Subject: Machine tending arm for our loading cells

Hello,

We supply loading equipment to builders of machining centres, who fit it inside their own machines. We need a six-axis machine tending robot arm, complete with gripping tool and rimmed shelf, about 3,000 a year. It is a mid-priced product: cost matters, but a stopped machine costs our customers more.

The arm takes blanks 25 to 40 mm thick from trays and brings back finished parts 40 to 55 mm wide. Each weighs up to 2.5 kg, and both must travel in one visit to the fixture. The flange carries 10 kg, tool and both workpieces included. We need 1,250 mm from the vertical axis to the wrist centre, 300° of swing, and a loaded quarter turn within 1 s. Places must repeat within 0.1 mm. Forearm and wrist enter through a gap of 190 mm.

The cell is full of coolant mist and chips, and loose lines catch on fixtures. If power fails, neither arm nor workpieces may drop. A bump against the fixture must not wreck the wrist. After a motor change, a fitter must find the zero positions again without measuring equipment.

The arm alone may weigh 150 kg. The shelf must stay within 240 mm of the arm's vertical axis on all four sides, with a rim at least 20 mm high, so that dropped screws stay on it. Our frame takes it on four M16 bolts, at x/y 48/-176, 172/-140, 172/120 and -56/150 mm from that axis.

The control cabinet is separate. It gives 200 V three-phase, of which the arm may draw about 1 kW on average, and connects through one plug. Air comes at 5 bar in a 6 mm hose.

Please send us your proposal.

Regards,
Purchasing, loading equipment

## Design

J1 to J6 are the axes from base to flange. Link masses are estimates: upper arm 11 kg, elbow 24, forearm 11, wrist 3.

## Ten kilograms at arm's length

1. **Load.** Two workpieces leave 5 kg for tooling. The common centre lies about 235 mm ahead of the J5 axis. With the arm stretched level, J2 holds (10 × 1.51 + 3 × 1.27 + 11 × 1.06 + 24 × 0.68 + 11 × 0.3) × 9.81 ≈ 490 N m.

2. **Links.** The shoulder stands 150 mm out, the upper arm is 600 mm long, the elbow offset 200 mm and the forearm 640 mm. Reach is 150 + 600 + √(200² + 640²) = 1,420 mm. Without the offset, the 90 mm wide J3 motor would lie across the rear entrance of J4, where the hoses go in.

3. **Drives.** A quarter turn in 1 s needs 6.3 rad/s² and a peak of 180°/s; J1 reaches 210°/s. Stretched out, the arm has about 70 kg m², so J1 needs 440 N m plus the rotor's share.

| Axis | Needed, N m | Rated / peak, N m | Motor and ratio |
|---|---|---|---|
| J1 | 440, accelerating | 420 / 1,000 | 1.2 kW, 113.7 |
| J2 | 490, holding | 550 / 1,500 | 1.2 kW, 121 |
| J3 | 177, holding | 245 / 610 | 1 kW, 121 |
| J4 | 25, holding | 45 / 90 | 400 W, 63 |
| J5 | 25, holding | 30 / 65 | 200 W, 67.5 |
| J6 | 2.5, one workpiece | 15 / 20 | 150 W, 49.5 |

4. **Brakes.** Every motor has one. J2's holds 8 × 121 = 968 N m against 490, J3's 3.8 × 121 = 460 against 177. J4 to J6 hold 82, 88 and 24 against 25, 25 and 2.5.

## Lines through the joints

5. **Hollow J1.** An outside loop at 200 mm radius would need about 1.2 m of free cable for 340° of swing. So the J1 motor stands 99 mm beside the axis and drives a hollow cycloidal reducer through a gear pair. A pipe of 48 mm bore guides the lines, and a sleeved coil in the base takes up the turn.

6. **Hollow J4 on spur gears.** The J1 reducer has a 58 mm bore, but it is 218 mm across and weighs 14.7 kg, too much to carry on the elbow. Three spur stages turn a spindle of 50 mm bore instead. Its crossed roller bearing stands 1,250 N m of moment, twice J3's peak. Four springs on a split last gear apply 4 × 58 N × 0.065 m = 15 N m to take up its play.

7. **Hollow wrist.** The tool lines run through J4, then a stretching conduit, the 46 mm bore of J6 and a window behind the gripper. J4 twists about 600 mm of them, but only 470 mm of the lines to the J5 and J6 motors; J6 twists about 480 mm. J2 and J3 have no room for lines in the middle, so sleeved loops pass outside them.

8. **One beam to the wrist.** A fork with an idle arm only 30 mm thick would measure 111 + 54 + 30 = 195 mm, too wide for the gap. One beam on the left carries both wrist drives and keeps the width to 170 mm over the screw heads. Hypoid gear sets fit its shallow depth.

## Both workpieces in one visit

9. **Two grippers at right angles.** One gripper would need two visits. Two sit on a wedge, 45° either side of J6, and half a turn swaps them. Their pads travel from 22 to 42 mm apart for blanks, and from 38 to 58 mm for finished parts. At 200 N a jaw and an assumed friction of 0.3, the grip is 2 × 200 × 0.3 = 120 N against 25 N of weight, or 55 N at the peak of a quarter turn.

10. **Power failure and bumps.** Double-solenoid valves keep their place when the outputs switch off, and the grippers have grip springs. A sprung coupling gives way at 600 N or 50 N m, and its contact stops the drives.

## Castings and joints

11. **Base in sand-cast iron.** It doesn't move, so its mass costs no torque.

12. **Moving links in aluminium A356-T6, gravity die-cast on sand cores.** The volume pays for steel dies. Sand castings would need thicker walls, and pressure die casting would crush the sand cores that make closed boxes. The dies ask for draft, core holes and stock on machined faces. At J2's peak, the closed box at the upper arm's waist would see about 1,500,000 / 37,000 = 41 MPa, even without the ribs beside its cable channel.

13. **Friction joints.** Eight M12 screws at 110 N m hold the upper arm: 8 × 45.8 kN × 0.15 × 0.045 m = 2,470 N m, against a peak of 1,500. Sixteen M5 screws hold the elbow with about 1,110 N m against 610.

14. **Mist and chips.** Lip seals and O-rings close the gear rooms, and motor plugs are sealed. ABS covers shield the J1, J2 and J3 motors; flat and folded steel covers guard the cables.

15. **Stops and zeros.** A dog under the turret meets a buffer about 1° beyond J1's ±170°. J2, J3 and J5 have buffers too; J4 and J6 have no hard stop, only the control's limits. Each axis has a 4 mm notch in both of its links, and a gauge blade drops into the pair at zero. For J6 the tool adapter must come off first, as it covers the flange's notch.

16. **Shelf.** A 19 mm steel plate carries the foot on four M16 bolts. The base stands turned by 32°, so its connector side faces the shelf's cut-back corner.

## How it is made

- Base: sand-cast and milled.
- Links, gear case and wrist housing: gravity die-cast, then machined, with related bearing seats in one set-up.
- Small pinions: 16MnCr5, hobbed, case-hardened, ground on seats or bore.
- J4 wheels: 42CrMo4, hobbed after hardening and tempering, so heat can't warp them.
- Flat covers, brackets and shelf plate: laser-cut, bent where needed, painted.
- Shoulder cover, elbow cover and hose funnel: moulded in ABS.
- Gripper fingers: sawn from an extrusion.
- Bought: motors with brakes and absolute encoders, reducers, hypoid and mitre gears, bearings, seals, grippers, coupling, valves, connectors.

## Order of assembly and service

1. Bolt the base to the shelf; add pipe, J1 reducer, centre gear, turret and J1 motor.
2. Fit the J2 reducer and motor, then the upper arm.
3. Bolt the J3 reducer to the arm. Build the elbow with its J4 gears meshed in a jig, and hang it on that reducer.
4. Fit the J4 motor before the J3 motor; service takes them off in reverse. The brakes of J2 to J5 leave with their motors, so all that the joint carries must first be slung from a hoist or propped, so that it can swing neither way.
5. Add the forearm, then the wrist, shimmed at the bench.
6. Lay and clamp the harness, and fit the connector plate.
7. Grease each gear room through its nipple until the outlet runs, and set the zeros, J6's with the tool adapter off. Then fit covers and grippers.

Four cells in the base keep the encoder count when the supply plug is pulled.

## Check against the brief

Guards for the loose lines, stronger J4 springs and tighter limits on J4 and J6 are still missing from the model that follows; they hold up its release.

- Payload 10 kg: met by rated torque on J3 to J6. J2 has only 12% in hand at full stretch, and the guards for the lines will take some of it; to be worked out again with their mass.
- Reach 1,250 mm: met, 1,420.
- Swing 300°: met, 340.
- Quarter turn in 1 s: met by peak torque and speed; heating over a shift to be tested.
- Repeatability 0.1 mm: in doubt. Above 15 N m, J4's last stage can shift a workpiece by 0.05 / 78 × 270 = 0.17 mm, so it needs stronger springs before the test.
- Gap 190 mm: met, 170 for forearm and wrist. The double gripper is about 270 mm across, so it must go in edge-on.
- Workpiece sizes: met, with only 1.1 mm a side when open on a 40 mm blank.
- Both workpieces in one visit: met.
- Arm 150 kg: 134 estimated without those guards; to be weighed with them.
- Shelf within 240 mm: met, 217. Rim 20 mm: met, 27. Frame bolts: met.
- 200 V, 5 bar and 6 mm hose: met. One plug: missed by a separate earth lead beside it, about which the buyer has yet to be asked. Average of 1 kW: not shown; to be worked out from the duty cycle, then measured.
- Nothing drops without power: brakes met; grip without air to be tested.
- No loose lines: missed in part. Sleeved loops stand out at shoulder and elbow, and short hoses behind the elbow and at the grippers. Smooth guards must cover them; their shape has to be worked out over the full travel of the joints and the coupling, and they will add width and mass.
- Mist and chips: to be tested. Bumps: open. The coupling holds up to 50 N m, but J6 peaks at 20; what the gears of J4 to J6 bear in a bump at the pads has to be worked out, and the coupling set lower if need be.
- Zeros without measuring equipment: found by the notches; on J6 only with the tool off. Their accuracy isn't shown: 0.01 mm of blade play at 100 mm radius moves the wrist by 0.14 mm at full reach, so the blade's fit must be settled.
- Cost: not costed.
- Few stoppages: the life of gears, bearings and lines is still to be calculated and tested.

Trade-offs, with the twisted lines and J4's play still open:
- At the ends of J6 the lines twist by 360° in 480 mm, about twice the 360° per metre usual for robot cable, so conduit and tool lines are wearing parts; J6's limits must be cut to ±170°, which still lets the grippers swap.
- At the ends of J4 the lines to the J5 and J6 motors twist by 190° in 470 mm, about 400° per metre, so they are wearing parts too until J4's limits are cut to ±165°.
- After a runaway, the J1 dog or the J2 buffers must be renewed.
- J4's flanks are not ground, so its first two stages keep some backlash. The springs hold the last stage only up to 15 N m; above that, and J4 may have to hold 25, it can shift by its play too.
- The tool flange follows no ISO 9409-1 size, because none this small has such a bore.

design.py (build123d, millimetres) builds the pieces and their assembly, and ends with product, the parts list, where each made piece names the folder of its shop programs. Part 1 of 5:

FILE: design.py
"""Six-axis machine tending arm with a hollow wrist, dust covers and a double gripper, on its shelf."""
import math
from collections import namedtuple
from functools import cache

from build123d import *


# Every link is drawn in its own frame: x forward, y to the left, z up, the origin on its axis.
SHOULDER_OUT, SHOULDER_UP = 150, 450
UPPER_ARM, ELBOW_OFFSET, FOREARM, FLANGE_OUT = 600, 200, 640, 100
SHELF_TOP, BASE_TURN = 42, 32
POSE = dict(J1=52, J2=-34.5, J3=-9.5, J4=0, J5=-113, J6=0)
LIMITS = dict(J1=(-170, 170), J2=(-90, 160), J3=(-117, 198), J4=(-190, 190), J5=(-140, 140), J6=(-360, 360))  # J3 counts from square to the upper arm
O = (0, 0)
J2_AT, J3_AT, J4_AT, J5_AT = (SHOULDER_OUT, SHOULDER_UP), (0, UPPER_ARM), (0, ELBOW_OFFSET), (FOREARM, 0)

DRAFT, STOCK, LEAD_IN = 1.5, 3, 0.5
WAYS = {"+X": (1, 0, 0), "-X": (-1, 0, 0), "+Y": (0, 1, 0), "-Y": (0, -1, 0), "+Z": (0, 0, 1), "-Z": (0, 0, -1)}


# ---------------------------------------------------------------- sketch helpers
def spot(way, level, at=O):
    """The point at a level along an axis; at holds the other two coordinates, in the order x, y, z."""
    point = list(at[:2])
    point.insert("XYZ".index(way[-1]), level)
    return Vector(*point)


def facing(way, level, at=O):
    """The plane through that point whose normal is the way."""
    return Plane(spot(way, level, at), x_dir=(0, 1, 0) if way[1] == "X" else (1, 0, 0), z_dir=WAYS[way])


def polar(radius, angle, centre=O):
    return centre[0] + radius * math.cos(math.radians(angle)), centre[1] + radius * math.sin(math.radians(angle))


def bolt_circle(diameter, count, start=0, centre=O):
    return [polar(diameter / 2, start + 360 * k / count, centre) for k in range(count)]


def grid(first, second):
    return [(a, b) for a in first for b in second]


def belt(axis, level, circles, inset=0):
    """The face inside a band laid anticlockwise round circles (a, b, radius); a negative radius is a hollow."""
    circles = [(a, b, r - inset) for a, b, r in circles]
    pairs = list(zip(circles, circles[1:] + circles[:1]))
    normals = [math.degrees(math.atan2(q[1] - p[1], q[0] - p[0]) - math.acos((p[2] - q[2]) / math.dist(p[:2], q[:2]))) for p, q in pairs]
    edges = []
    for k, (p, q) in enumerate(pairs):
        sweep = (normals[k] - normals[k - 1]) % 360 - 360 * (p[2] < 0)
        arc = [spot(axis, level, polar(p[2], normals[k - 1] + sweep * f, p)) for f in (0, 0.5, 1)]
        edges += [Edge.make_three_point_arc(*arc), Edge.make_line(arc[2], spot(axis, level, polar(q[2], normals[k], q)))]
    return Face(Wire(edges))


def corners(*points):
    """The circles that round an anticlockwise polygon of (a, b, corner radius)."""
    circles = []
    for before, (a, b, r), after in zip(points[-1:] + points[:-1], points, points[1:] + points[:1]):
        u, v = Vector(before[0] - a, before[1] - b).normalized(), Vector(after[0] - a, after[1] - b).normalized()
        centre = Vector(a, b) + (u + v) * (r / abs(u.cross(v).Z))
        circles.append((centre.X, centre.Y, math.copysign(r, v.cross(u).Z)))
    return circles


def oblong(a0, a1, b0, b1, r):
    return corners((a0, b0, r), (a1, b0, r), (a1, b1, r), (a0, b1, r))


def around(at, half_a, half_b, r):
    return oblong(at[0] - half_a, at[0] + half_a, at[1] - half_b, at[1] + half_b, r)


def slab(axis, shape, low, high, inset=0):
    """A straight extrusion of a belt of circles, or of a sharp polygon."""
    face = belt(axis, low, shape, inset) if len(shape[0]) == 3 else Face(Wire.make_polygon([spot(axis, low, p) for p in shape]))
    return Solid.extrude(face, spot(axis, high - low))


def block(x0, x1, y0, y1, z0, z1):
    return Solid.make_box(x1 - x0, y1 - y0, z1 - z0, Plane((x0, y0, z0)))


def rod(axis, d, low, high, at=O):
    return Solid.make_cylinder(d / 2, abs(high - low), facing("+" + axis[-1], min(low, high), at))


def turned(axis, profile, at=O):
    """A closed profile of (diameter, level), revolved."""
    points = [spot(axis, level, (at[0] + d / 2, at[1])) for d, level in profile]
    return Solid.revolve(Face(Wire.make_polygon(points)), 360, Axis(spot(axis, 0, at), spot(axis, 1)))


def boss(axis, d, root, tip, at=O):
    """A round boss or core print, d across at its tip, with draft."""
    return turned(axis, [(0, root), (d + abs(tip - root) * 0.07, root), (d, tip), (0, tip)], at)


def pad(axis, circles, low, parting, high, edge=0, draft=DRAFT):
    """An outline drawn both ways from the parting with draft, its two rims rounded."""
    with BuildPart() as body:
        for end in (low, high):
            if end != parting:
                face, way = belt(axis, parting, circles), spot(axis, end - parting)
                extrude(face if face.normal_at().dot(way) > 0 else -face, amount=way.length, taper=draft)
        if edge:
            groups = body.edges().group_by(Axis((0, 0, 0), spot(axis, 1)))
            fillet([e for group, end in ((groups[0], low), (groups[-1], high)) if end != parting for e in group], edge)
    return body.part


def lofted(axis, rows, ruled=True):
    """A loft through rows of (level, circles) or (level, circles, inset)."""
    return Solid.make_loft([belt(axis, *row).outer_wire() for row in rows], ruled=ruled)


# ---------------------------------------------------------------- machined features
# way: the side that the tool comes from; top and floor: levels along that axis.
Drilled = namedtuple("Drilled", "way top floor d points kind thread", defaults=("through", 0))  # kind: through, flat, sunk, reamed, tapped; thread: its length if blind
Bored = namedtuple("Bored", "way top floor d at fit", defaults=(O, False))
Milled = namedtuple("Milled", "way top floor outline")
Screws = namedtuple("Screws", "standard d length way seat points")
PITCH = {3: 0.5, 4: 0.7, 5: 0.8, 6: 1, 8: 1.25, 10: 1.5, 12: 1.75, 16: 2}
TAP_DRILL = {3: 2.5, 4: 3.3, 5: 4.2, 6: 5, 8: 6.8, 10: 8.5, 12: 10.2, 16: 14}
CLEARANCE = {3: 3.4, 4: 4.5, 5: 5.5, 6: 6.6, 8: 9, 10: 11, 12: 13.5, 16: 18}
COUNTERBORE = {3: 6, 4: 7.6, 5: 9.5, 6: 11, 8: 14, 10: 17, 12: 20}
CAP, BUTTON, SUNK, GRUB = "ISO4762", "ISO7380", "ISO10642", "ISO4026"
DRILL_POINT = 0.18  # a 140 degree point, in diameters


def sign(way):
    return 1 if way[0] == "+" else -1


def clear(screws, floor, sunk_from=None, sink=None):
    """Clearance holes for a set of screws, counterbored from a level if one is given."""
    holes = [Drilled(screws.way, screws.seat, floor, CLEARANCE[screws.d], screws.points, "sunk" if screws.standard == SUNK else "through")]
    return holes if sunk_from is None else [Drilled(screws.way, sunk_from, screws.seat, sink or COUNTERBORE[screws.d], screws.points, "flat"), *holes]


def blind_thread(way, top, d, length, points):
    return Drilled(way, top, top - sign(way) * (length + 3 * PITCH[d]), d, points, "tapped", length)


def tapped(screws, top, through=None):
    """Threads for a set of screws: through to a level, or blind and two pitches past the tips."""
    if through is not None:
        return [Drilled(screws.way, top, through, screws.d, screws.points, "tapped")]
    return [blind_thread(screws.way, top, screws.d, math.ceil(screws.length - abs(screws.seat - top) + 2 * PITCH[screws.d]), screws.points)]


def zero_notch(way, face, inner, outer, angle, centre=O):
    """A radial slot, 4 wide; a gauge blade drops into those of two links when their axis stands at zero."""
    return Milled(way, face + sign(way) * STOCK, face - sign(way) * 2, [(*polar(radius, angle, centre), 2) for radius in (inner, outer)])


def grease_port(way, top, seat, floor, points):
    """A spot face and an M6 thread, for a nipple or an outlet screw."""
    return [Drilled(way, top, seat, 13, points, "flat"), Drilled(way, seat, floor, 6, points, "tapped", 8 * (abs(seat - floor) > 16))]


def cutters(features):
    """The solids that the features take away."""
    solids = []
    for f in features:
        out = sign(f.way)
        if isinstance(f, Milled):
            solids.append(slab(f.way, f.outline, f.floor, f.top))
            continue
        mouth = [(f.d + 2 * LEAD_IN, f.top), (f.d, f.top - out * LEAD_IN)]
        if isinstance(f, Bored):
            solids.append(turned(f.way, [(0, f.top), *(mouth if f.fit else [(f.d, f.top)]), (f.d, f.floor), (0, f.floor)], f.at))
            continue
        side = [(f.d, f.top), (f.d, f.floor), (0, f.floor)]
        if f.thread:
            core, end = TAP_DRILL[f.d] if f.kind == "tapped" else f.d - 0.2, f.top - out * f.thread
            side = [(f.d, f.top), (f.d, end), (core, end), (core, f.floor), (0, f.floor - out * core * DRILL_POINT)]
        if f.kind == "sunk":
            side[:1] = [(2 * f.d, f.top), (f.d, f.top - out * f.d / 2)]
        solids += [turned(f.way, [(0, f.top), *side], at) for at in f.points]
    return solids


def dowel_holes(way, top, d, depth, points):
    return [Drilled(way, top, top - sign(way) * (depth + 1), d, points, "reamed", depth)]


def threads_of(features):
    """The tapped holes among the features, as the parts list names them."""
    return [{"male": False, "d": f.d, "pitch": PITCH[f.d], "from": spot(f.way, f.top, at), "to": spot(f.way, f.top - sign(f.way) * f.thread if f.thread else f.floor, at)}
            for f in features if isinstance(f, Drilled) and f.kind == "tapped" for at in f.points]


def machined(blank, features=(), cores=()):
    """A blank less its cores, and then less its machined features."""
    with BuildPart() as piece:
        add(blank)
        for core in cores:
            add(core, mode=Mode.SUBTRACT, clean=False)
        if features:
            add(cutters(features), mode=Mode.SUBTRACT, clean=False)
    return piece.part


# ---------------------------------------------------------------- turned pieces and gears
# Steps of (diameter, z of the step's end) from z = 0; grooves of (diameter, from, to).
Round = namedtuple("Round", "outside inside grooves", defaults=((), ()))
Teeth = namedtuple("Teeth", "module count start end thinning", defaults=(0.06,))
EDGE_BREAK = 0.4


def stepped(steps, inside=False):
    """The (diameter, z) outline of a row of steps, with a lead-in on each outer corner."""
    points, away = [], 1 if inside else -1
    for k, (d, end) in enumerate(steps):
        start = steps[k - 1][1] if k else 0
        free = [not 0 <= n < len(steps) or away * (steps[n][0] - d) > 3 * EDGE_BREAK for n in (k - 1, k + 1)]
        points += [(d + away * 2 * EDGE_BREAK, start), (d, start + EDGE_BREAK)] if free[0] else [(d, start)]
        points += [(d, end - EDGE_BREAK), (d + away * 2 * EDGE_BREAK, end)] if free[1] else [(d, end)]
    return points


def flank(module, count, thinning, steps):
    """(radius, half angle of the tooth) from root to tip of a 20 degree involute."""
    pitch = module * count / 2
    base, root, tip = pitch * math.cos(math.radians(20)), pitch - 1.25 * module, pitch + module - 0.02
    involute = lambda r: math.tan(math.acos(base / r)) - math.acos(base / r)
    half = lambda r: math.degrees((math.pi * module / 2 - thinning) / (2 * pitch) + involute(pitch) - involute(max(r, base)))
    low = max(base, root)
    return [(r, half(r)) for r in [root] * (root < base) + [low + (tip - low) * k / (steps - 1) for k in range(steps)]]


def gear_outline(teeth):
    side, edges, step = flank(teeth.module, teeth.count, teeth.thinning, 3), [], 360 / teeth.count
    for k in range(teeth.count):
        up, down = ([Vector(*polar(r, k * step + hand * a)) for r, a in side] for hand in (-1, 1))
        for points in (up, down):
            edges += [Edge.make_three_point_arc(*points[-3:])] + [Edge.make_line(*points[:2])] * (len(points) > 3)
        edges += [Edge.make_line(up[-1], down[-1]), Edge.make_line(down[0], polar(side[0][0], (k + 1) * step - side[0][1]))]
    return Wire(edges)


def revolved(shape, features=(), teeth=None, keyway=None):
    """A turned piece about z, with its teeth, keyway (width, depth from the axis) and holes."""
    length = shape.outside[-1][1]
    section = stepped(shape.outside) + (stepped(shape.inside, True) or [(0, 0), (0, length)])[::-1]
    with BuildPart() as piece:
        with BuildSketch(Plane.XZ):
            Polygon([(d / 2, z) for d, z in section], align=None)
            for d, start, end in shape.grooves:
                with Locations((d / 2, start)):
                    Rectangle(d, end - start, align=Align.MIN, mode=Mode.SUBTRACT)
        revolve(axis=Axis.Z)
        if keyway:
            with BuildSketch():
                Rectangle(keyway[1], keyway[0], align=(Align.MIN, Align.CENTER))
            extrude(amount=length, mode=Mode.SUBTRACT)
        if features:
            add(cutters(features), mode=Mode.SUBTRACT)
        if teeth:
            gaps = Face(Wire.make_circle(teeth.module * (teeth.count / 2 + 2)), [gear_outline(teeth)])
            extrude(Pos(0, 0, teeth.start) * gaps, amount=teeth.end - teeth.start, dir=(0, 0, 1), mode=Mode.SUBTRACT, clean=False)
    return piece.part


def centres(first, second):
    return first.module * (first.count + second.count) / 2


def meshed(first, turn, second, toward):
    """How far the second gear is turned to mesh with the first, seen in that direction from it."""
    return toward + 180 + 180 / second.count + (toward - turn) * first.count / second.count


# ---------------------------------------------------------------- sheet metal
Panel = namedtuple("Panel", "outline holes flanges windows", defaults=((), (), ()))  # holes: (d, points), with "tapped" or "drilled" if they follow the bending
Fold = namedtuple("Fold", "start end angle panel")  # along the anticlockwise rim; the panel's x runs from end to start and its y away from the bend


def hinge_of(fold):
    return Pos(*fold.end) * Rot(0, 0, math.degrees(math.atan2(fold.start[1] - fold.end[1], fold.start[0] - fold.end[0])))


def bend_height(fold, thick):
    """The inside radius of every bend is one thickness."""
    return 2 * thick if fold.angle > 0 else -thick


def beyond(fold, thick):
    height = bend_height(fold, thick)
    return hinge_of(fold) * Pos(0, 0, height) * Rot(fold.angle, 0, 0) * Pos(0, 0, -height)


def sheet(panel, thick):
    """A panel on z = 0 with its holes, windows, bends and flanges."""
    with BuildPart() as piece:
        add(slab("Z", panel.outline, 0, thick))
        for window in panel.windows:
            add(slab("Z", window, 0, thick), mode=Mode.SUBTRACT)
        for d, points, *_ in panel.holes:
            with Locations(*points):
                Hole(d / 2)
        for fold in panel.flanges:
            width = math.dist(fold.start, fold.end)
            rim = Face(Wire.make_polygon([(0, 0, 0), (width, 0, 0), (width, 0, thick), (0, 0, thick)]))
            add(hinge_of(fold) * Solid.revolve(rim, abs(fold.angle), Axis((0, 0, bend_height(fold, thick)), (fold.angle, 0, 0))))
            add(beyond(fold, thick) * sheet(fold.panel, thick))
    return piece.part


# ---------------------------------------------------------------- outer bodies of castings and covers
FOOT, FOOT_THICK, FOOT_BOLTS = 283, 18, grid((-125, 125), (-125, 125))
BASE_SHOULDER, BASE_TOP, BASE_REAR, BASE_WALL = 215, 225, -115, 8
BASE_LOW = [(0, 0, 134), (-101, 88, 18), (-103, 0, 18), (-101, -88, 18)]
BASE_HIGH = [(0, 0, 107), (-99, 85, 18), (-101, 0, 18), (-99, -85, 18)]
J1_STOP_RADIUS, J1_STOP_SEAT = 130, 211
J1_NIPPLE_AT, J1_NIPPLE_SEAT = (-10, 201), 112


@cache
def base_skin():
    half = FOOT / 2
    with BuildPart() as base:
        add(lofted("Z", [(8, BASE_LOW), (BASE_SHOULDER - 6, BASE_HIGH), (BASE_SHOULDER - 2, BASE_HIGH, 2), (BASE_SHOULDER, BASE_HIGH, 7)]))
        add(slab("X", [(-half, 0), (half, 0), (half, BASE_SHOULDER - 3.5), (0, BASE_SHOULDER - 0.5), (-half, BASE_SHOULDER - 3.5)], -half, half), mode=Mode.INTERSECT)
        with BuildPart():  # foot
            add(slab("Z", [(-122, -122, 21), (0, -631, -500), (122, -122, 21), (125, 0, 21), (122, 122, 21), (0, 631, -500), (-122, 122, 21), (-125, 0, 21)], -10, 30))
            add(slab("X", [(-150, -2), (0, -5), (150, -2), (150, FOOT_THICK + 1), (0, FOOT_THICK + 4), (-150, FOOT_THICK + 1)], -150, 150), mode=Mode.INTERSECT)
        with BuildPart():  # reducer seat
            add(boss("Z", 186, 205, BASE_TOP + 8))
            add(pad("Y", oblong(-110, 110, 190, BASE_TOP + 4.5, 4), -100, 0, 100), mode=Mode.INTERSECT)
        add(pad("Y", corners((95, 156, 4), (J1_STOP_RADIUS + 14, 192, 6), (J1_STOP_RADIUS + 14, J1_STOP_SEAT + STOCK, 4), (95, J1_STOP_SEAT + STOCK, 4)), -18, 0, 18, 2))  # stop lug
        add(boss("Y", 14, 95, J1_NIPPLE_SEAT, J1_NIPPLE_AT))
    return base.part


DECK_D, DECK_LOW, DECK_TOP, PLINTH, TAIL_TOP, DOG_SEAT = 270, 275, 332, 345, 326, 283
J1_MOTOR_AT, EYEBOLT_AT, EYEBOLT_SEAT = (0, 99), (116, -9), 562
J2_MOTOR_SEAT, J2_CASE_SEAT, J2_OUTPUT, HOOD_RIM = -20, -62, -106, 20
TURRET_WALL = [(*J2_AT, 102), (57, 385, 15), (58, 300, 14), (112, 300, 14)]
J2_BUFFERS, J2_BUFFER_D, J2_BUFFER_END = [polar(114, angle, J2_AT) for angle in (215, 260)], 26, -87
J2_ABUTMENT = [(*polar(116, 225, J2_AT), 11.5), (68, 318, 10), (86, 318, 10), (*polar(116, 254, J2_AT), 11.5), (*J2_AT, -104)]  # it backs both buffers, and takes their blow into the deck


@cache
def turret_skin():
    with BuildPart() as turret:
        add(turned("Z", [(0, 260), (DECK_D - 22, 260), (DECK_D - 14, 282), (DECK_D, 300), (DECK_D, 318), (DECK_D - 8, 325), (DECK_D - 50, 336), (0, 336)]))
        add(slab("X", [(-150, DECK_LOW - 2), (0, DECK_LOW - 5), (150, DECK_LOW - 2), (150, DECK_TOP - 2), (0, DECK_TOP + 1), (-150, DECK_TOP - 2)], -150, 150), mode=Mode.INTERSECT)
        add(pad("Y", TURRET_WALL, J2_CASE_SEAT - STOCK, 0, HOOD_RIM, 2))
        add(pad("Y", J2_ABUTMENT, J2_BUFFER_END, J2_CASE_SEAT, J2_CASE_SEAT))
        add(lofted("Y", [(-80, oblong(-60, 38, 312, PLINTH + 2.5, 3)), (0, oblong(-69, 69, 296, PLINTH + 5, 3)),
                         (112, oblong(-67, 67, 302, PLINTH + 3, 3)), (146, oblong(-66, 66, 320, PLINTH + 2.4, 3)), (165, oblong(-48, 48, 324, PLINTH + 2, 3))]))  # motor plinth
        add(pad("Y", oblong(-142, -100, 292, TAIL_TOP, 6), -82, 0, 48, 3))  # tail
        add(pad("Y", oblong(-89, -63, 320, 392, 4), -34, 0, 28, 2))  # post for the cable cover
        add(pad("Y", oblong(-141, -110, DOG_SEAT - STOCK, 304, 3), -35, 0, 35, 2))  # seat of the J1 stop dog
        add([pad("Y", oblong(-64, -50, 286, 318, 4), low, parting, high, 2) for low, parting, high in ((-131, -100, -100), (100, 100, 131))])  # lugs on the deck's sides
        add(pad("Y", oblong(EYEBOLT_AT[0] - 16, EYEBOLT_AT[0] + 16, 530, EYEBOLT_SEAT + 2, 4), -26, 0, 8, 2))  # seat for a lifting eye
        add(pad("Y", oblong(-74, -58, 318, PLINTH, 4), -133, 0, 0, draft=1.1))  # rib that keeps the harness off the tail
    return turret.part


J3_MOTOR_SEAT, J3_CASE_SEAT, J3_OUTPUT = -22, -55, -98
ARM_PARTING, ARM_INNER, ARM_HUB_FACE, ARM_OUTER, ARM_COVER_SEAT = -130, -123, -166, -189, -197
ARM_FOOT_FACE, FOOT_RECESS, CHANNEL_FLOOR, ARM_COLLAR = -150, -138, -161, -141
HUB_RADIUS, HUB_FACE_D, CHANNEL_HALF, POCKET_START, FOOT_FLARE, HUB_FLARE = 75, 100, 31, 497, 10, 18
ARM_HOLES = [(0, 156), (0, 302), (0, 448)]
ARM_COVER_SCREWS = grid((-35, 35), (218, 496))
J3_STOP_RADIUS = 104
J3_LUG = [(*polar(J3_STOP_RADIUS, angle, J3_AT), 10) for angle in (249.5, 265.5)]


def arm_outline(foot, waist, hub, blend):
    """A parallel waist that flares to the foot and to the hub."""
    def rise(radius, hollow, flare):
        return (radius + hollow - (waist + hollow) * math.cos(math.radians(flare))) / math.sin(math.radians(flare))
    hollows = [(waist + 400, rise(foot, 400, FOOT_FLARE), -400), (waist + blend, UPPER_ARM - rise(hub, blend, HUB_FLARE), -blend)]
    return [(0, 0, foot), *hollows, (*J3_AT, hub), *[(-x, z, r) for x, z, r in hollows[::-1]]]


@cache
def upper_arm_skin():
    side = corners((ARM_FOOT_FACE, -100, 5), (J2_OUTPUT + STOCK + 1, -100, 5), (J2_OUTPUT + STOCK + 1, 82, 60), (ARM_INNER, 215, 150), (ARM_INNER, 484, 60), (J3_OUTPUT + STOCK + 1, 540, 30),
                   (J3_OUTPUT + STOCK + 1, 700, 5), (ARM_HUB_FACE, 700, 5), (ARM_HUB_FACE, 600, 20), (ARM_OUTER, 545, 60), (ARM_OUTER, 205, 80), (ARM_FOOT_FACE, 80, 60))
    rows = [(y, arm_outline(*sizes)) for y, *sizes in ((-90, 70, 44.5, HUB_RADIUS - 2, 300), (ARM_PARTING, 72, 47, HUB_RADIUS, 300), (-141, 71, 46.3, 71.5, 260), (-154, 68, 45, 61, 160),
                                                       (ARM_HUB_FACE, 66, 44, 52.5, 65), (-180, 64, 42.5, 47.5, 30), (-194, 62, 41, 45, 25))]
    with BuildPart() as arm:
        add([lofted("Y", rows[:2]), lofted("Y", rows[1:], ruled=False)])
        add(slab("X", side, -100, 100), mode=Mode.INTERSECT)
        broad = [face for face in arm.faces() if face.geom_type in (GeomType.PLANE, GeomType.CYLINDER) and abs(face.center().X) < 1 and abs(face.normal_at().Y) > 0.85]
        fillet([e for face in broad for e in face.edges() if abs(e.center().X) > 1 or e.geom_type != GeomType.LINE], 3)
        with BuildPart(mode=Mode.SUBTRACT):  # cable channel, which ends in a deep pocket under the hub
            add(lofted("Y", [(ARM_PARTING, oblong(-CHANNEL_HALF, CHANNEL_HALF, 40, 620, 8), 1), (-205, oblong(-CHANNEL_HALF, CHANNEL_HALF, 40, 620, 8), -3)]))
            add(slab("X", corners((-210, 20, 2), (CHANNEL_FLOOR, 20, 2), (CHANNEL_FLOOR, POCKET_START, 3), (-142, POCKET_START + 3, 6), (ARM_PARTING - 2, 545, 20), (ARM_PARTING - 2, 640, 2), (-210, 640, 2)), -50, 50), mode=Mode.INTERSECT)
            add(boss("Y", HUB_FACE_D, ARM_PARTING, ARM_HUB_FACE, J3_AT), mode=Mode.SUBTRACT)
        add(turned("Y", [(0, FOOT_RECESS), (114, FOOT_RECESS), (119, FOOT_RECESS - 3), (122, CHANNEL_FLOOR), (0, CHANNEL_FLOOR)]), mode=Mode.SUBTRACT)  # the heads of the J2 screws lie in it
        add([boss("Y", 14, ARM_PARTING - 8, ARM_COVER_SEAT - 2, at) for at in ARM_COVER_SCREWS])
        add(pad("Y", oblong(-40, 40, 101, 119, 5), -120, -120, -72, 2))  # lug for the J2 buffers
        add(pad("Y", J3_LUG, -130, -130, -84, 2))  # lug for the J3 buffer
    return arm.part


ELBOW_PARTING, ELBOW_REAR, ELBOW_SPLIT, ELBOW_FRONT, ELBOW_SIDE = -30, 108, 180, 223, 90
GEAR_WALL, LEDGE_TOP, ELBOW_TOP, ELBOW_LEFT = 164, 84, 304, 68
J4_MOTOR_AT, J4_MOTOR_SEAT = (13, 38), 168  # behind the gear wall, under the ledge
ELBOW_FACE = corners((ELBOW_PARTING - 1.5, 2, 16), (ELBOW_LEFT, 5, 14), (ELBOW_LEFT, 114, 16), (ELBOW_SIDE + 2, 158, 12), (ELBOW_SIDE + 2, 243, 12), (37, 296, 12),
                     (ELBOW_PARTING - 5, 298, 12), (-ELBOW_SIDE - 2, 243, 12), (-ELBOW_SIDE - 2, 158, 12), (-62, 108, 16), (-61, 9, 8))
J4_GEAR_ROOM = [(*J4_MOTOR_AT, 23), (19, 80.5, 43), (-12.5, 109.5, 43.5)]
J4_NIPPLE_AT, J4_NIPPLE_SEAT, J4_GREASE_WAY = (142, 48), -64, -47
J3_BUFFER_AT, J3_BUFFER_SEAT = polar(J3_STOP_RADIUS, 37), -81  # it meets the arm's lug 1 degree past each limit


@cache
def elbow_skin():
    with BuildPart() as elbow:
        add(pad("Y", corners((GEAR_WALL, -50, 6), (ELBOW_SPLIT + 5, -50, 6), (ELBOW_SPLIT + 5, 320, 6), (ELBOW_REAR - 5, 320, 6), (ELBOW_REAR - 5, 112, 6),
                             (130, 108, 6), (133, 82, 6), (GEAR_WALL, 80, 6)), -100, ELBOW_PARTING, 100, draft=1.2))
        add(slab("X", ELBOW_FACE, 90, 200), mode=Mode.INTERSECT)
        add(pad("Y", [(0, 0, 70), (168, 22, 8), (168, 116, 8), (113, 116, 8), (97, 90, -8), (-32, 76, 6)], J3_CASE_SEAT - STOCK, ELBOW_PARTING, J3_MOTOR_SEAT + STOCK))  # J3 wall
        add(pad("Y", corners((76, -12, 8), (157, 22, 8), (157, 70, 8), (62, 70, 8)), -38, J3_MOTOR_SEAT + STOCK, J3_MOTOR_SEAT + STOCK, draft=4), mode=Mode.SUBTRACT)  # lightens it
        add(pad("Y", oblong(-40, 120, 72, LEDGE_TOP + 3.5, 4), J3_CASE_SEAT - 2, ELBOW_PARTING, 45, draft=1.2))  # ledge for the distributor
        add(pad("Y", oblong(ELBOW_REAR - 4, 166, 288, ELBOW_TOP, 3), -37, ELBOW_PARTING, 36, 1.5, 1.2))  # pad on top
        add(boss("Y", 17, -50, J4_NIPPLE_SEAT - 1.5, J4_NIPPLE_AT))
        add(boss("Y", 38, -50, J3_BUFFER_SEAT - 2, J3_BUFFER_AT))
    return elbow.part


@cache
def gear_case_skin():
    with BuildPart() as case:
        add(pad("X", ELBOW_FACE, ELBOW_SPLIT - STOCK, ELBOW_SPLIT - STOCK, 194, 3))
        add(turned("X", [(0, 190), (160, 190), (156, 197), (124, 208), (118, ELBOW_FRONT + 2), (0, ELBOW_FRONT + 2)], J4_AT))
        add(pad("X", J4_GEAR_ROOM, 190, 190, ELBOW_FRONT + 0.5, 5))
    return case.part


FOREARM_REAR, FOREARM_FRONT, WRIST_ARM_REAR, FOREARM_LEFT, FOREARM_WALL = 225, 400, 410, 109, 5
BEAM_INNER, BEAM_OUTER, BEAM_TIP = 50, 106, 54


def forearm_section(right, left, half, right_corner, left_corner, lean=1):
    """Eight-sided, with the sides leaning in from the middle for draft."""
    upper = [(left - lean, half - left_corner, 12), (left - left_corner, half, 12), (right + right_corner, half, 12), (right + 1, half - right_corner, 12)]
    return corners((left, 0, 40), *upper, (right, 0, 40), *[(y, -z, r) for y, z, r in upper[::-1]])


FOREARM_END = forearm_section(-46, FOREARM_LEFT, 63, 26, 12)
FOREARM_ROWS = [(FOREARM_REAR - 4, forearm_section(-52, 54, 53, 29, 29, 1.5)), (258, forearm_section(-52, FOREARM_LEFT, 64, 27, 16, 2)), (FOREARM_FRONT + 4, FOREARM_END)]


@cache
def forearm_skin():
    with BuildPart() as forearm:
        add(lofted("X", FOREARM_ROWS))
        add(pad("Z", oblong(FOREARM_REAR - STOCK, FOREARM_FRONT + 3.5, -70, 120, 4), -70, 0, 70), mode=Mode.INTERSECT)
        add(pad("Z", oblong(266, 382, -56, -40, 4), -33, 0, 33, 2))  # seat of the access cover
        add(pad("Z", oblong(274, 386, 102, FOREARM_LEFT + 2, 3), -34, 0, 34, 1.5))  # raised panel
    return forearm.part


BEAM_SIDE = [(395, -55, 10), (540, -352, -300), (*J5_AT, BEAM_TIP), (540, 352, -300), (395, 55, 10)]


@cache
def wrist_arm_skin():
    plan = corners((WRIST_ARM_REAR - 4, -70, 4), (424, -70, 4), (440, 0, 40), (474, 40, 40), (560, BEAM_INNER - 3.5, 200), (710, BEAM_INNER - 3.5, 4), (710, 120, 4), (WRIST_ARM_REAR - 4, 120, 4))
    with BuildPart() as arm:
        add(pad("Z", plan, -70, 0, 70))
        add(slab("X", FOREARM_END, 390, 720), mode=Mode.INTERSECT)
        add(slab("Y", BEAM_SIDE, -80, 130), mode=Mode.INTERSECT)
    return arm.part


WRIST_D, WRIST_INNER, EAR_FACE, BARREL_REAR, BARREL_FACE = 104, 26, 44, 22, 56
BARREL = corners((EAR_FACE + 4, 0, 40), (EAR_FACE + 3.2, 30, 6), (23, 53.5, 6), (-23, 53.5, 6), (-53.3, 23, 6), (-54, 0, 40), (-53.3, -23, 6), (-23, -53.5, 6), (23, -53.5, 6), (EAR_FACE + 3.2, -30, 6))  # eight-sided, with draft


@cache
def wrist_skin():
    with BuildPart() as wrist:
        with BuildPart():  # ear
            add(turned("Y", [(0, WRIST_INNER - 2), (WRIST_D - 12, WRIST_INNER - 2), (WRIST_D - 3, WRIST_INNER + 1.5), (WRIST_D, WRIST_INNER + 5), (WRIST_D, 70), (0, 70)]))
            add(pad("Z", oblong(-60, 60, WRIST_INNER - 0.7, EAR_FACE + 3.6, 4), -58, 0, 58), mode=Mode.INTERSECT)
        with BuildPart():  # barrel
            add(lofted("X", [(BARREL_REAR - 2, BARREL, 4.5), (BARREL_REAR + 2.5, BARREL), (70, BARREL)]))
            add(pad("Z", oblong(BARREL_REAR - 1, BARREL_FACE + 4, -64, 64, 4), -58, 0, 58), mode=Mode.INTERSECT)
    return wrist.part


SHELL = 3
COVER_LOW, COVER_TOP, COVER_STEP, COVER_LEFT, COVER_REAR, COVER_FRONT, COVER_EDGE = 342, 562, 552, 172, -130, 232, 20


def cover_wall(axis, start, end, lean=0):
    """The outside of a wall that runs along an axis, to the right of the line from start to end; lean: its draft from the rim on."""
    out = spot(axis, 0, (end[1] - start[1], start[0] - end[0])).normalized()
    return Plane(spot(axis, HOOD_RIM, start), z_dir=out + spot(axis, math.tan(math.radians(lean))))


COVER_SIDE = {"front": ((COVER_FRONT, 300), (COVER_FRONT, 516)), "brow": ((COVER_FRONT, 516), (198, COVER_STEP)), "top": ((56, COVER_TOP), (-54, COVER_TOP)),
              "slope": ((-54, COVER_TOP), (COVER_REAR, 506)), "rear": ((COVER_REAR, 506), (COVER_REAR, 386)), "heel": ((COVER_REAR, 386), (-116, COVER_LOW))}
COVER_WALLS = {name: cover_wall("Y", *line, 1.2) for name, line in COVER_SIDE.items()} | {
    "left": cover_wall("Z", (0, COVER_LEFT), (-1, COVER_LEFT)), "facet": cover_wall("Z", (-80, COVER_LEFT), (COVER_REAR, 100)), "bevel": cover_wall("X", (COVER_LEFT, 512), (127, COVER_TOP))}
COVER_STEP_WALLS = [cover_wall("Y", (84, COVER_STEP), (56, COVER_TOP), 1.2), cover_wall("Y", (198, COVER_STEP), (84, COVER_STEP), 1.2)]


@cache
def shoulder_cover_body(inset):
    """A block cut back to its walls, with a step in its top and all edges rounded."""
    with BuildPart() as body:
        add(block(-200, 290, 0, 200, COVER_LOW - 16, 600))
        for wall in COVER_WALLS.values():
            split(bisect_by=wall.offset(-inset), keep=Keep.BOTTOM)
        with BuildPart(mode=Mode.SUBTRACT):
            add(block(0, 290, -10, 200, 500, 600))
            for wall in COVER_STEP_WALLS:
                split(bisect_by=wall.offset(-inset), keep=Keep.TOP)
        fillet([e for e in body.edges() if e.center().Y > 1 and e.center().Z > COVER_LOW - 15], COVER_EDGE - inset)
    return body.part


ELBOW_COVER = [(0, 0, 68), (40, -36, 26), (40, 42, 26)]
ELBOW_COVER_END = 134
FUNNEL_RIM = corners((-52, 122, 10), (52, 122, 10), (ELBOW_SIDE, 160, 10), (ELBOW_SIDE, 242, 10), (36, 295, 10), (-36, 295, 10), (-ELBOW_SIDE, 242, 10), (-ELBOW_SIDE, 160, 10))


# ---------------------------------------------------------------- standard parts
CAP_HEAD = {3: (5.5, 2.5), 4: (7, 3), 5: (8.5, 4), 6: (10, 5), 8: (13, 6), 10: (16, 8), 12: (18, 10), 16: (24, 14)}  # head and key size
PILOT_PLAY, JOURNAL = 0.04, 0.01  # a spigot stands under its bore, a bearing journal (k5) over it


@cache
def make_screw(standard, d, length):
    head, key = CAP_HEAD[d]
    top = {CAP: [(d, 0), (head, 0), (head, 0.9 * d), (head - 0.2 * d, d), (0, d)], BUTTON: [(d, 0), (1.9 * d, 0), (1.9 * d, 0.1 * d), (1.5 * d, 0.38 * d), (0.85 * d, 0.55 * d), (0, 0.55 * d)],
           SUNK: [(d, -0.62 * d), (2.24 * d, 0), (0, 0)], GRUB: [(d, 0), (0, 0)]}[standard]
    with BuildPart() as screw:
        add(turned("Z", [(0, -length), (0.78 * d, -length), (d, 0.12 * d - length), *top]))
        with BuildSketch(Plane.XY.offset(top[-1][1])):
            RegularPolygon({CAP: key, GRUB: d / 2}.get(standard, 0.62 * d) / 2, 6, major_radius=False)
        extrude(amount=-0.45 * d, mode=Mode.SUBTRACT)
    return screw.part


@cache
def make_ring(bore, outside, width):
    with BuildPart() as ring:
        with BuildSketch():
            Circle(outside / 2)
            Circle(bore / 2, mode=Mode.SUBTRACT)
        extrude(amount=width)
    return ring.part


MAIN_BEARING, ROLLER_BEARING, BEARING_6000, BEARING_6900, BEARING_6803 = (80, 100, 10), (40, 65, 10), (10, 26, 8), (10, 22, 6), (17, 26, 5)
BEARING_7201, BEARING_6904, BEARING_6902 = (12, 32, 10), (20, 37, 9), (15, 28, 7)
FLANGE_BEARING = (60, 76, 8)
J4_BEARING = (55, 120, 15)  # preloaded crossed rollers, with both rings bolted: 1250 N m of static moment
ROLLER_JOURNAL = ROLLER_BEARING[0] - 0.01  # h5: both rings of a crossed roller bearing slide on, and are clamped
SHIM, END_FLOAT, NIP = 0.5, 0.3, 0.2  # the shim is picked at assembly to take up the play; idlers float; a cap stands off its seat, so that it clamps the ring


def housing(size):
    """The H7 bore that a bearing's outer ring slides into."""
    return round(size[1] + (0.02 if size[1] > 80 else 0.01), 2)


def race(size, play=0):
    bore, outside, width = size
    if outside < 30:
        return [(bore + 0.32 * (outside - bore) + play, width)]
    d = bore + 0.48 * (outside - bore) + play
    return [(d, 3 - play / 2), (d + 3, width - 3 + play / 2), (d, width)]


def make_inner_ring(size, features=()):
    return revolved(Round(race(size), [(size[0], size[2])]), features)


def make_outer_ring(size, features=()):
    return revolved(Round([size[1:]], race(size, 0.1)), features)


PIPE_SEAL, REAR_SEAL, FRONT_SEAL, HUB_SEAL, BUSH_SEAL, FLANGE_SEAL = (55, 72, 8), (75, 90, 8), (80, 100, 10), (50, 58, 4), (50, 58, 4), (70, 78, 5)


def make_shaft_seal(bore, outside, width):
    """The back and the dust lip lie on z = 0; the main lip points up toward the grease, and stands 0.15 inside the shaft."""
    case, lip, back = outside - (outside - bore) / 5, bore + (outside - bore) / 3, width / 4
    return machined(turned("Z", [(outside, 0), (outside, width), (case, width), (case, back), (lip, back), (lip, 0.9 * width), (bore + 1, 0.9 * width), (bore - 0.3, 0.7 * width), (bore + 1.5, back), (bore + 0.1, 0)]))


SEAL_SQUEEZE, O_RING_CORD, O_RING_GROOVE = 0.12, 2, (1.6, 2.6)  # groove depth and width


def make_o_ring(inside):
    with BuildPart() as ring:
        Torus((inside + O_RING_CORD) / 2, O_RING_CORD / 2)
    return ring.part


def on_spigot(bore):
    """The inside diameter of an O-ring as it is stretched over a spigot in that bore."""
    return bore - O_RING_GROOVE[0] - O_RING_CORD


def face_groove(inside, z):
    """The groove for an O-ring in a face, from that level up."""
    low, high, top = inside + O_RING_CORD - O_RING_GROOVE[1], inside + O_RING_CORD + O_RING_GROOVE[1], z + O_RING_GROOVE[0]
    return turned("Z", [(low, z), (high, z), (high, top), (low, top)])


def o_ring_groove(bore, middle):
    return bore - 2 * O_RING_GROOVE[0], middle - O_RING_GROOVE[1] / 2, middle + O_RING_GROOVE[1] / 2


KEYS = {19: (6, 25), 17: (5, 16), 14: (5, 16), 9: (3, 10), 12: (4, 10)}  # DIN 6885: shaft, width and length


def keyway(shaft):
    return KEYS[shaft][0], round(shaft / 2 + KEYS[shaft][0] * 0.45, 1)


def key_seat(shaft, middle, way="+X"):
    width, length = KEYS[shaft]
    return Milled(way, sign(way) * (shaft / 2 + 0.1), sign(way) * (shaft / 2 - 0.6 * width), [(0, middle + hand * (length - width) / 2, width / 2) for hand in (-1, 1)])


@cache
def make_key(shaft):
    seat = key_seat(shaft, 0)
    return machined(slab("X", seat.outline, seat.floor, seat.floor + KEYS[shaft][0]))


def stud(d, length):
    return [{"male": True, "d": d, "pitch": PITCH[d], "from": [0, 0, 0], "to": [0, 0, -length]}]


def fine_thread(male, start, end, at=O, d=12, pitch=1):
    return {"male": male, "d": d, "pitch": pitch, "from": [*at, start], "to": [*at, end]}


BUFFER_SIZES = dict(J1=(26, 25, 12, 16), J3=(30, 17, 16, 30), J5=(16, 14, 8, 11))  # diameter and height of the roll, and of its stud
WASHERS = {5: (5.3, 10, 1), 8: (8.4, 16, 1.6), 12: (13, 24, 2.5), 16: (17, 30, 3)}
SHIM_RINGS = {"Pinion": (12, 18), "Cap": (15, 19), "J6 ring": (17, 24), "Mitre": (20, 28), "Stem": (40, 50), "Flange": (60, 67)}
CLINCH = {4: (5.4, 7.9, 2), 6: (8.7, 11, 4)}  # shank, body and height


def buffer_threads(axis, way, top, at):
    d, length = BUFFER_SIZES[axis][2:]
    return blind_thread(way, top, d, length + 1.5, [at])


def make_shim(name):
    return make_ring(SHIM_RINGS[name][0] + 0.1, SHIM_RINGS[name][1] - 0.2, SHIM)


def make_clinch_nut(d):
    shank, body, height = CLINCH[d]
    return machined(turned("Z", [(d, -0.9), (shank, -0.9), (shank, 0), (body, 0), (body, height), (d, height)]))


def make_buffer(axis):
    """A sleeved steel roll on a stud, with a socket for the key."""
    across, high, d, length = BUFFER_SIZES[axis]
    return machined(turned("Z", [(0, -length), (d, -length), (d, 0), (across, 0), (across, high - 2), (across - 3, high), (d, high), (d, high - 4), (0, high - 4)]))


def make_j2_buffer():
    """A runaway crushes it against the turret's abutment, and it is renewed with its screw."""
    high, seat = (J2_CASE_SEAT - y for y in (J2_BUFFER_END, J2_BUFFER_SCREWS.seat))
    return revolved(Round([(J2_BUFFER_D, high)], [(CLEARANCE[6], seat), (COUNTERBORE[6], high)]))


def make_grease_nipple():
    with BuildPart() as nipple:
        add(turned("Z", [(0, -5), (6, -5), (6, 4), (4.5, 6), (6.5, 8), (4.5, 10.5), (0, 10.5)]))
        with BuildSketch():
            RegularPolygon(5, 6, major_radius=False)
        extrude(amount=4)
    return nipple.part


CLIP_BORE, CLIP_CENTRE, SMALL_CLIP_BORE, SMALL_CLIP_CENTRE, CLIP_TAB = 25, (24, 17), 16, (18, 11), 2


def make_harness_clip(bore, centre):
    """A steel band round a thick rubber cushion: the screw stands on the origin, and the bundle runs along x."""
    with BuildPart() as clip:
        with BuildSketch(Plane.YZ):
            with Locations((-7, 0)):
                Rectangle(7 + centre[0], CLIP_TAB, align=Align.MIN)
            with Locations(centre):
                Circle(centre[1] - 0.01)
                Circle(bore / 2, mode=Mode.SUBTRACT)
        extrude(amount=7.5, both=True)
        Hole(CLEARANCE[6] / 2)
    return clip.part


# ---------------------------------------------------------------- servo motors: the flange lies on z = 0 and the shaft points up
Motor = namedtuple("Motor", "name side length pilot circle screw flange shaft reach key_at grams sockets")  # sockets: (plug, mouth, way) for power with brake, and for the encoder
LARGE = Motor("AC servo motor 130 flange 200 V 1.2 kW, rated at 2000 rpm, 4000 at most, with oil seal, 8 N m brake and absolute encoder", 130, 180, 110, 145, 8, 12, 19, 45, 29, 8600, ())
MOTORS = {
    "J1": LARGE._replace(sockets=(("M17 7", (-30, 77, -128), "+Z"), ("M12 8", (2, 74, -128), "+Z"))),
    "J2": LARGE._replace(sockets=(("M17 7", (30, -77, -66), "-X"), ("M12 8", (30, -74, -94), "-X"))),
    "J3": Motor("AC servo motor 90 flange 200 V 1 kW, rated at 3000 rpm, 5000 at most, with oil seal, 3.8 N m brake and absolute encoder", 90, 151, 80, 100, 6, 10, 14, 30, 20, 4300,
                (("M17 7", (58, 18, -107), "+X"), ("M12 8", (58, -6, -107), "+X"))),
    "J4": Motor("AC servo motor 60 flange 200 V 400 W, rated at 3000 rpm, 5000 at most, with oil seal, 1.3 N m brake and absolute encoder", 60, 122, 50, 70, 5, 7, 9, 25, 19, 1600,
                (("M12 power 6", (40, -8, -24), "-Z"), ("M8 8", (37, 10, -24), "-Z"))),
    "J5": Motor("AC servo motor 60 flange 200 V 200 W, rated at 3000 rpm, 5000 at most, with oil seal, 1.3 N m brake and absolute encoder", 60, 108, 50, 70, 5, 7, 9, 25, 19, 1200,
                (("M12 power 6", (-40, 9, -26), "-Z"), ("M8 8", (37, 0, -26), "-Z"))),
    "J6": Motor("AC servo motor 40 flange 200 V 150 W, rated at 3000 rpm, 5000 at most, with oil seal, 0.48 N m brake and absolute encoder", 40, 118, 30, 46, 4, 5, 9, 25, 19, 750,
                (("M12 power 6", (-30, 0, -26), "-Z"), ("M8 8", (27, 0, -26), "-Z"))),
}
SOCKET_SIZE = {"M17 7": 22, "M12 8": 16, "M12 power 6": 18, "M8 8": 11}  # all sealed to IP67
ENCODER_LENGTH = 26


def octagon(side, corner):
    a, b = side / 2, side / 2 - corner
    return [(a, -b), (a, b), (b, a), (-b, a), (-a, b), (-a, -b), (-b, -a), (b, -a)]


def motor_screws(axis, way, seat, at, length):
    motor = MOTORS[axis]
    return Screws(CAP, motor.screw, length, way, seat + sign(way) * motor.flange, bolt_circle(motor.circle, 4, 45, at))


def pilot_length(motor):
    return 5 if motor.side > 60 else 3


def motor_seal_seat(axis, way, seat, at=O):
    """The recess round a motor's pilot, in which its flange squeezes an O-ring."""
    return Bored(way, seat, seat - sign(way) * O_RING_GROOVE[0], MOTORS[axis].pilot + 5, at)


def shaft_screw(motor):
    return Screws(CAP, 5, 20, "+Z", motor.reach + 10, [O])


def make_motor(motor):
    back = ENCODER_LENGTH - motor.length
    with BuildPart() as stator:
        add(slab("Z", octagon(motor.side, 0.06 * motor.side), -motor.flange, 0))
        add(slab("Z", octagon(motor.side, 0.32 * motor.side), back, -motor.flange))
        add(rod("Z", motor.pilot - PILOT_PLAY, 0, pilot_length(motor)))
        for plug, mouth, way in motor.sockets:
            size, middle = SOCKET_SIZE[plug], Vector(mouth) - Vector(WAYS[way]) * SOCKET_SIZE[plug] / 2
            with Locations(middle, middle - Vector(middle.X, middle.Y) * (0.2 if way == "-X" else 0.08) - Vector(0, 0, 4 * WAYS[way][2])):
                Box(size, size, size)
        add(turned("Z", [(0, pilot_length(motor)), (motor.shaft + 0.1, pilot_length(motor)), (motor.shaft + 0.1, -15), (0.5 * motor.side + 1, -15), (0.5 * motor.side + 1, back + 25), (8.1, back + 25), (8.1, back), (0, back)]), mode=Mode.SUBTRACT)
        add(cutters([Drilled("+Z", 0, -motor.flange, CLEARANCE[motor.screw], bolt_circle(motor.circle, 4, 45))]), mode=Mode.SUBTRACT)
    return stator.part


def rotor_cuts(motor):
    return [key_seat(motor.shaft, motor.key_at)] + tapped(shaft_screw(motor), motor.reach) * (motor.shaft > 10)


def make_rotor(motor):
    back, core = ENCODER_LENGTH - motor.length, 0.5 * motor.side
    return machined(turned("Z", [(0, motor.reach), (motor.shaft - 1, motor.reach), (motor.shaft, motor.reach - 0.5), (motor.shaft, -15.1), (core, -15.1), (core, back + 25.1), (8, back + 25.1), (8, back - 8), (0, back - 8)]), rotor_cuts(motor))


def make_encoder(motor):
    with BuildPart() as encoder:
        add(slab("Z", octagon(0.9 * motor.side, 0.29 * motor.side), -motor.length, ENCODER_LENGTH - motor.length))
        chamfer(encoder.edges().group_by(Axis.Z)[0], 0.06 * motor.side)
        add(rod("Z", 8.2, ENCODER_LENGTH - motor.length, ENCODER_LENGTH - motor.length - 9), mode=Mode.SUBTRACT)
    return encoder.part


# ---------------------------------------------------------------- gear trains
J1_WHEEL, J1_PINION = Teeth(1.5, 103, 0, 20), Teeth(1.5, 29, 20, 42)
# The J4 wheels are hobbed to size in steel that is already hardened and tempered, so they don't warp: 0.05 of backlash a stage, and 0.3 mrad at the axis.
J4_WHEEL, J4_SCISSOR, J4_PINION = Teeth(1.5, 104, 0, 18, 0.02), Teeth(1.5, 104, 0, 6, 0.02), Teeth(1.5, 18, 9, 34, 0.03)
IDLER_WHEEL, IDLER_PINION, MOTOR_PINION = Teeth(1, 66, 0, 10, 0.02), Teeth(1, 20, 19, 32, 0.03), Teeth(1, 20, 10, 22, 0.03)
SHAFT_WHEEL, MITRE = Teeth(1, 30, 0, 10), Teeth(2, 38, 0, 8, 0.01)  # the mitre gears are shimmed to 0.02 of play
# A hypoid pinion is a straight single thread with unequal flanks, so its place along its axis doesn't matter; each ring is shimmed to its play.
HYPOIDS = dict(J5=Teeth(1.2, 45, 16, 36, 0.02), J6=Teeth(1.7, 33, 16, 36, 0.02))
HYPOID_OFFSET, HYPOID_RADIUS, HYPOID_FLANKS, RING_FACE = 24, 5.5, (30, 10), (30, 34.5, 39)
REDUCTION = dict(J1=32, J2=121, J3=121)
SLOW_ANGLE, IDLER_CENTRES = -98, centres(IDLER_WHEEL, IDLER_PINION)
SLOW_SHAFT_AT = polar(centres(J4_WHEEL, J4_PINION), SLOW_ANGLE, J4_AT)
FAST_ANGLE, J4_MOTOR_ANGLE = (math.degrees(math.atan2(J4_MOTOR_AT[1] - SLOW_SHAFT_AT[1], J4_MOTOR_AT[0] - SLOW_SHAFT_AT[0]) + hand * math.acos(math.dist(SLOW_SHAFT_AT, J4_MOTOR_AT) / 2 / IDLER_CENTRES)) for hand in (1, -1))
FAST_SHAFT_AT = polar(IDLER_CENTRES, FAST_ANGLE, SLOW_SHAFT_AT)
J5_SHAFT_AT, J6_SHAFT_AT = (81, HYPOID_OFFSET), (85, -HYPOID_OFFSET)
J5_MOTOR_ANGLE, J6_MOTOR_ANGLE = 175, 185
J5_MOTOR_AT, J6_MOTOR_AT = (polar(centres(SHAFT_WHEEL, MOTOR_PINION), angle, at) for angle, at in ((J5_MOTOR_ANGLE, J5_SHAFT_AT), (J6_MOTOR_ANGLE, J6_SHAFT_AT)))

GASKET, GAUGE, HEAVY, BAR, TAB_THICK, PLATE = 1, 1.9, 3.04, 4.76, 12.7, 19.05  # stock sheet and plate

PIPE_FOOT, PIPE_SEAT, J1_CARRIER, J1_CASE, J1_SUN, J1_LOW_BEARING, J1_GEAR, J1_HIGH_BEARING, J1_SEAL = 202, 212, 220, 228, 256, 280, 294, 318, 330
J2_REDUCER, J3_REDUCER = -46, -43
SPINDLE_START, J4_BEARING_SEAT, J4_REAR_SEAL, GEAR_ROOM_FLOOR, J4_GEAR, J4_FRONT_SEAL, SPINDLE_END = 110, 125, 127, 137, 154, 213, 228
SLOW_SHAFT, FAST_SHAFT, SLOW_WHEEL, FAST_WHEEL, IDLER_FRONT = 139, 174, 194.5, 183, 211
DRIVE_SHAFT, DRIVE_BEARING, BULKHEAD, COUPLING_PIN, DRIVE_END, BLOCK_REAR, BLOCK_FRONT, BLOCK_SEAT, BLOCK_TOP = 415, 429, 440, 543, 553, 561, 597, 62, 104
HUB_START, J5_BEARING, J5_RETAINER, J5_WEB, CROSS_SHAFT, MITRE_FACE, J6_HUB, CAP_BEARING, CAP_SEAT = 43, 55, 65, 69, 31, 35, 74, 93.5, 98
J5_PITCH, J6_PITCH, CROSS_END = J5_SHAFT_AT[0] - HYPOID_RADIUS, J6_SHAFT_AT[0] + HYPOID_RADIUS, CAP_BEARING + BEARING_6902[2]
MITRE_BACK, BUSH_START, FLANGE_START, J6_BEARING, J6_CAP, ADAPTER_END, CHANGER_END = 42, 21, 49, 73, 86, 132, 178
HUB_SKIRT, HOUSING_START, HUB_O_RING, HOUSING_O_RING = 38.5, 49.5, 2.6, 3
FOREARM_SIDE, POST_FACE, WING_FOOT, ELBOW_TAB, EAR = -54, -87, 327, -67, 4.5
SOCKET_AT, BATTERY_AT, AIR_INLET_AT = (-56, 138), (34, 104), (-56, 66)
PANEL_FACE = BASE_REAR - BAR

# ---------------------------------------------------------------- screws, in the frame of the link that they sit on
# Cap screws are 12.9. All screws in metal go in with thread lock, which also seals those that end in a grease room; screws on ABS go in dry.
FOOT_SCREWS = Screws(CAP, 16, 40, "+Z", FOOT_THICK + 3, FOOT_BOLTS)
PANEL_SCREWS = Screws(CAP, 5, 12, "-X", PANEL_FACE, grid((-86, 86), (56, 128, 200)))
SOCKET_SCREWS = Screws(CAP, 4, 8, "-X", PANEL_FACE - 4, [(SOCKET_AT[0] + y, SOCKET_AT[1] + z) for y, z in grid((-16, 16), (-51.5, 51.5))])  # housing size 16B: holes on 103 x 32, cut-out 86 x 35
BATTERY_SCREWS = Screws(BUTTON, 4, 8, "-X", PANEL_FACE - 4, grid((BATTERY_AT[0] - 30, BATTERY_AT[0] + 30), (BATTERY_AT[1] - 43, BATTERY_AT[1] + 43)))
BATTERY_CAP_SCREW = Screws(BUTTON, 5, 20, "-X", PANEL_FACE - 10, [BATTERY_AT])
BLANK_SCREWS = Screws(BUTTON, 4, 8, "-X", PANEL_FACE - GASKET - GAUGE, [(-14, 176), (66, 176)])
BASE_BRACKET_SCREWS = Screws(CAP, 4, 8, "+X", BASE_REAR + HEAVY, [(-19, 80), (-19, 112)])
EARTH_BAR, EARTH_ROW = 9, -25
EARTH_SCREW, EARTH_WAYS = Screws(CAP, 4, 12, "+X", BASE_REAR + EARTH_BAR - 1.5, grid([EARTH_ROW], (127, 191))), grid([EARTH_ROW], range(141, 178, 6))  # on a bare patch of the plate
EARTH_LEAD_SCREW = Screws(CAP, 5, 6, "-X", PANEL_FACE - 1.5, [(-24, 62)])  # on a ring terminal and its toothed washer
PIPE_SCREWS = Screws(CAP, 4, 10, "+Z", PIPE_SEAT + 3, bolt_circle(70, 4, 45))
J1_CARRIER_SCREWS = Screws(CAP, 10, 70, "+Z", J1_CARRIER + 56, bolt_circle(124, 9))
J1_GEAR_SCREWS = Screws(CAP, 4, 25, "+Z", J1_GEAR + 19, bolt_circle(69, 6))
TURRET_SCREWS = Screws(CAP, 8, 55, "+Z", 316, [polar(102, angle) for angle in (25, 38, 144, 180, 216, 252, 284, 298)])
DOG_SCREWS = Screws(CAP, 10, 35, "-Z", DOG_SEAT - 16, grid([-J1_STOP_RADIUS], (-24.5, 24.5)))
J1_MOTOR_SCREWS = motor_screws("J1", "+Z", PLINTH, J1_MOTOR_AT, 25)
J2_MOTOR_SCREWS = motor_screws("J2", "+Y", J2_MOTOR_SEAT, J2_AT, 25)
J2_CASE_SCREWS = Screws(CAP, 8, 35, "-Y", J2_CASE_SEAT - 20, bolt_circle(175, 16, 0, J2_AT))
J2_BUFFER_SCREWS = Screws(CAP, 6, 30, "-Y", J2_BUFFER_END + 6, J2_BUFFERS)
CABLE_COVER_SCREWS = Screws(CAP, 6, 10, "-X", POST_FACE - GAUGE, [(-22, 380), (10, 380)])
SHOULDER_EAR_SCREW = Screws(CAP, 5, 12, "+Y", HOOD_RIM + EAR, [polar(95.5, 0, J2_AT)])
SHOULDER_SCREWS = Screws(CAP, 12, 50, "-Y", J2_OUTPUT - 32, bolt_circle(90, 8, 22.5))  # on washers, at 110 N m
ELBOW_SCREWS = Screws(CAP, 10, 50, "+Y", J3_OUTPUT + 32, bolt_circle(62, 6, 0, J3_AT))
ARM_PLATE_SCREWS = Screws(CAP, 5, 12, "-Y", ARM_COVER_SEAT - GAUGE, ARM_COVER_SCREWS)
J3_CASE_SCREWS = Screws(CAP, 5, 35, "+Y", J3_CASE_SEAT + 25, bolt_circle(116, 16, 11.25))  # on washers, at 8 N m
J3_MOTOR_SCREWS = motor_screws("J3", "+Y", J3_MOTOR_SEAT, O, 20)
J4_MOTOR_SCREWS = motor_screws("J4", "-X", J4_MOTOR_SEAT, J4_MOTOR_AT, 16)
J4_COVER_SCREWS = Screws(BUTTON, 4, 10, "+Y", ELBOW_LEFT + GAUGE, [(173, 48), (173, 94), (146, 94)])
J4_BEARING_SCREWS = Screws(CAP, 5, 20, "-X", SPINDLE_START + 5.4, bolt_circle(105, 8, 22.5, J4_AT))
SPINDLE_SCREWS = Screws(CAP, 5, 55, "+X", J4_BEARING_SEAT + 44, bolt_circle(65, 8))
J4_GEAR_SCREWS = Screws(CAP, 5, 16, "+X", J4_GEAR + 9, bolt_circle(98, 6))
GEAR_CASE_SCREWS = Screws(CAP, 5, 20, "+X", ELBOW_SPLIT + 12, [(hand * y, z) for y, z in ((33, 286), (82, 240), (82, 160), (66, 134)) for hand in (-1, 1)] + [(-50, 68), (-48, 26), (58, 32)])
*FUNNEL_POINTS, HOSE_POST_AT = [(hand * y, z) for y, z in ((31, 286), (50, 132), (81, 164), (81, 238)) for hand in (-1, 1)]
FUNNEL_SCREWS = Screws(BUTTON, 5, 12, "-X", ELBOW_REAR - SHELL, FUNNEL_POINTS)
ELBOW_TAB_SCREW = Screws(CAP, 4, 10, "-X", ELBOW_TAB - SHELL, [(-30, 0)])
ELBOW_EAR_SCREW = Screws(CAP, 5, 12, "+Y", J3_MOTOR_SEAT + EAR, [(75, -26)])
DISTRIBUTOR_SCREWS = Screws(CAP, 5, 20, "+Z", LEDGE_TOP + 11, [(-12, -14), (-12, 32)])
VALVE_SCREWS = Screws(CAP, 5, 20, "+Z", LEDGE_TOP + 11, [(48, -42), (48, 32)])
FOREARM_SCREWS = Screws(CAP, 6, 20, "+X", SPINDLE_END + 10, bolt_circle(65, 8, 22.5))
ACCESS_SCREWS = Screws(BUTTON, 4, 10, "-Y", FOREARM_SIDE - GASKET - GAUGE, grid((275, 373), (-24, 24)))
ROOF_PLUGS = Screws(GRUB, 6, 5, "+Z", 63, grid((264, 324), (24, 60)))  # they shut the threads for the user's equipment
FOREARM_PLUG = Screws(CAP, 5, 10, "-X", 240, [(68, 36)])
J5_MOTOR_SCREWS = motor_screws("J5", "-X", FOREARM_FRONT, J5_MOTOR_AT, 16)
J6_MOTOR_SCREWS = motor_screws("J6", "-X", FOREARM_FRONT, J6_MOTOR_AT, 12)
FOREARM_BRACKET_SCREWS = Screws(CAP, 5, 12, "-X", FOREARM_FRONT - BAR, [(-15, -42), (-3, -42)])
WRIST_ARM_SCREWS = Screws(CAP, 6, 35, "+X", WRIST_ARM_REAR + 13, [(-31, 44), (-31, -44), (12, 53), (12, -53)])
BULKHEAD_SCREWS = Screws(CAP, 6, 50, "+X", BULKHEAD, [(99, 7), (99, -4)])
PLATE_DOWELS = [(100, -46), (-36, -26)]
BLOCK_SCREWS, BLOCK_DOWELS = Screws(CAP, 8, 45, "+Y", BLOCK_SEAT + 34, [(568, 0), (590, 0)]), grid([579], (-37, 37))
RETAINER_SCREWS = Screws(SUNK, 3, 12, "+Y", J5_RETAINER + 4, bolt_circle(72, 10, 18, J5_AT))
BEAM_SCREWS = Screws(BUTTON, 4, 10, "+Y", BEAM_OUTER + HEAVY, [*grid((475, 540, 612), (-46, 46)), polar(48, 45, J5_AT), polar(48, -45, J5_AT)])
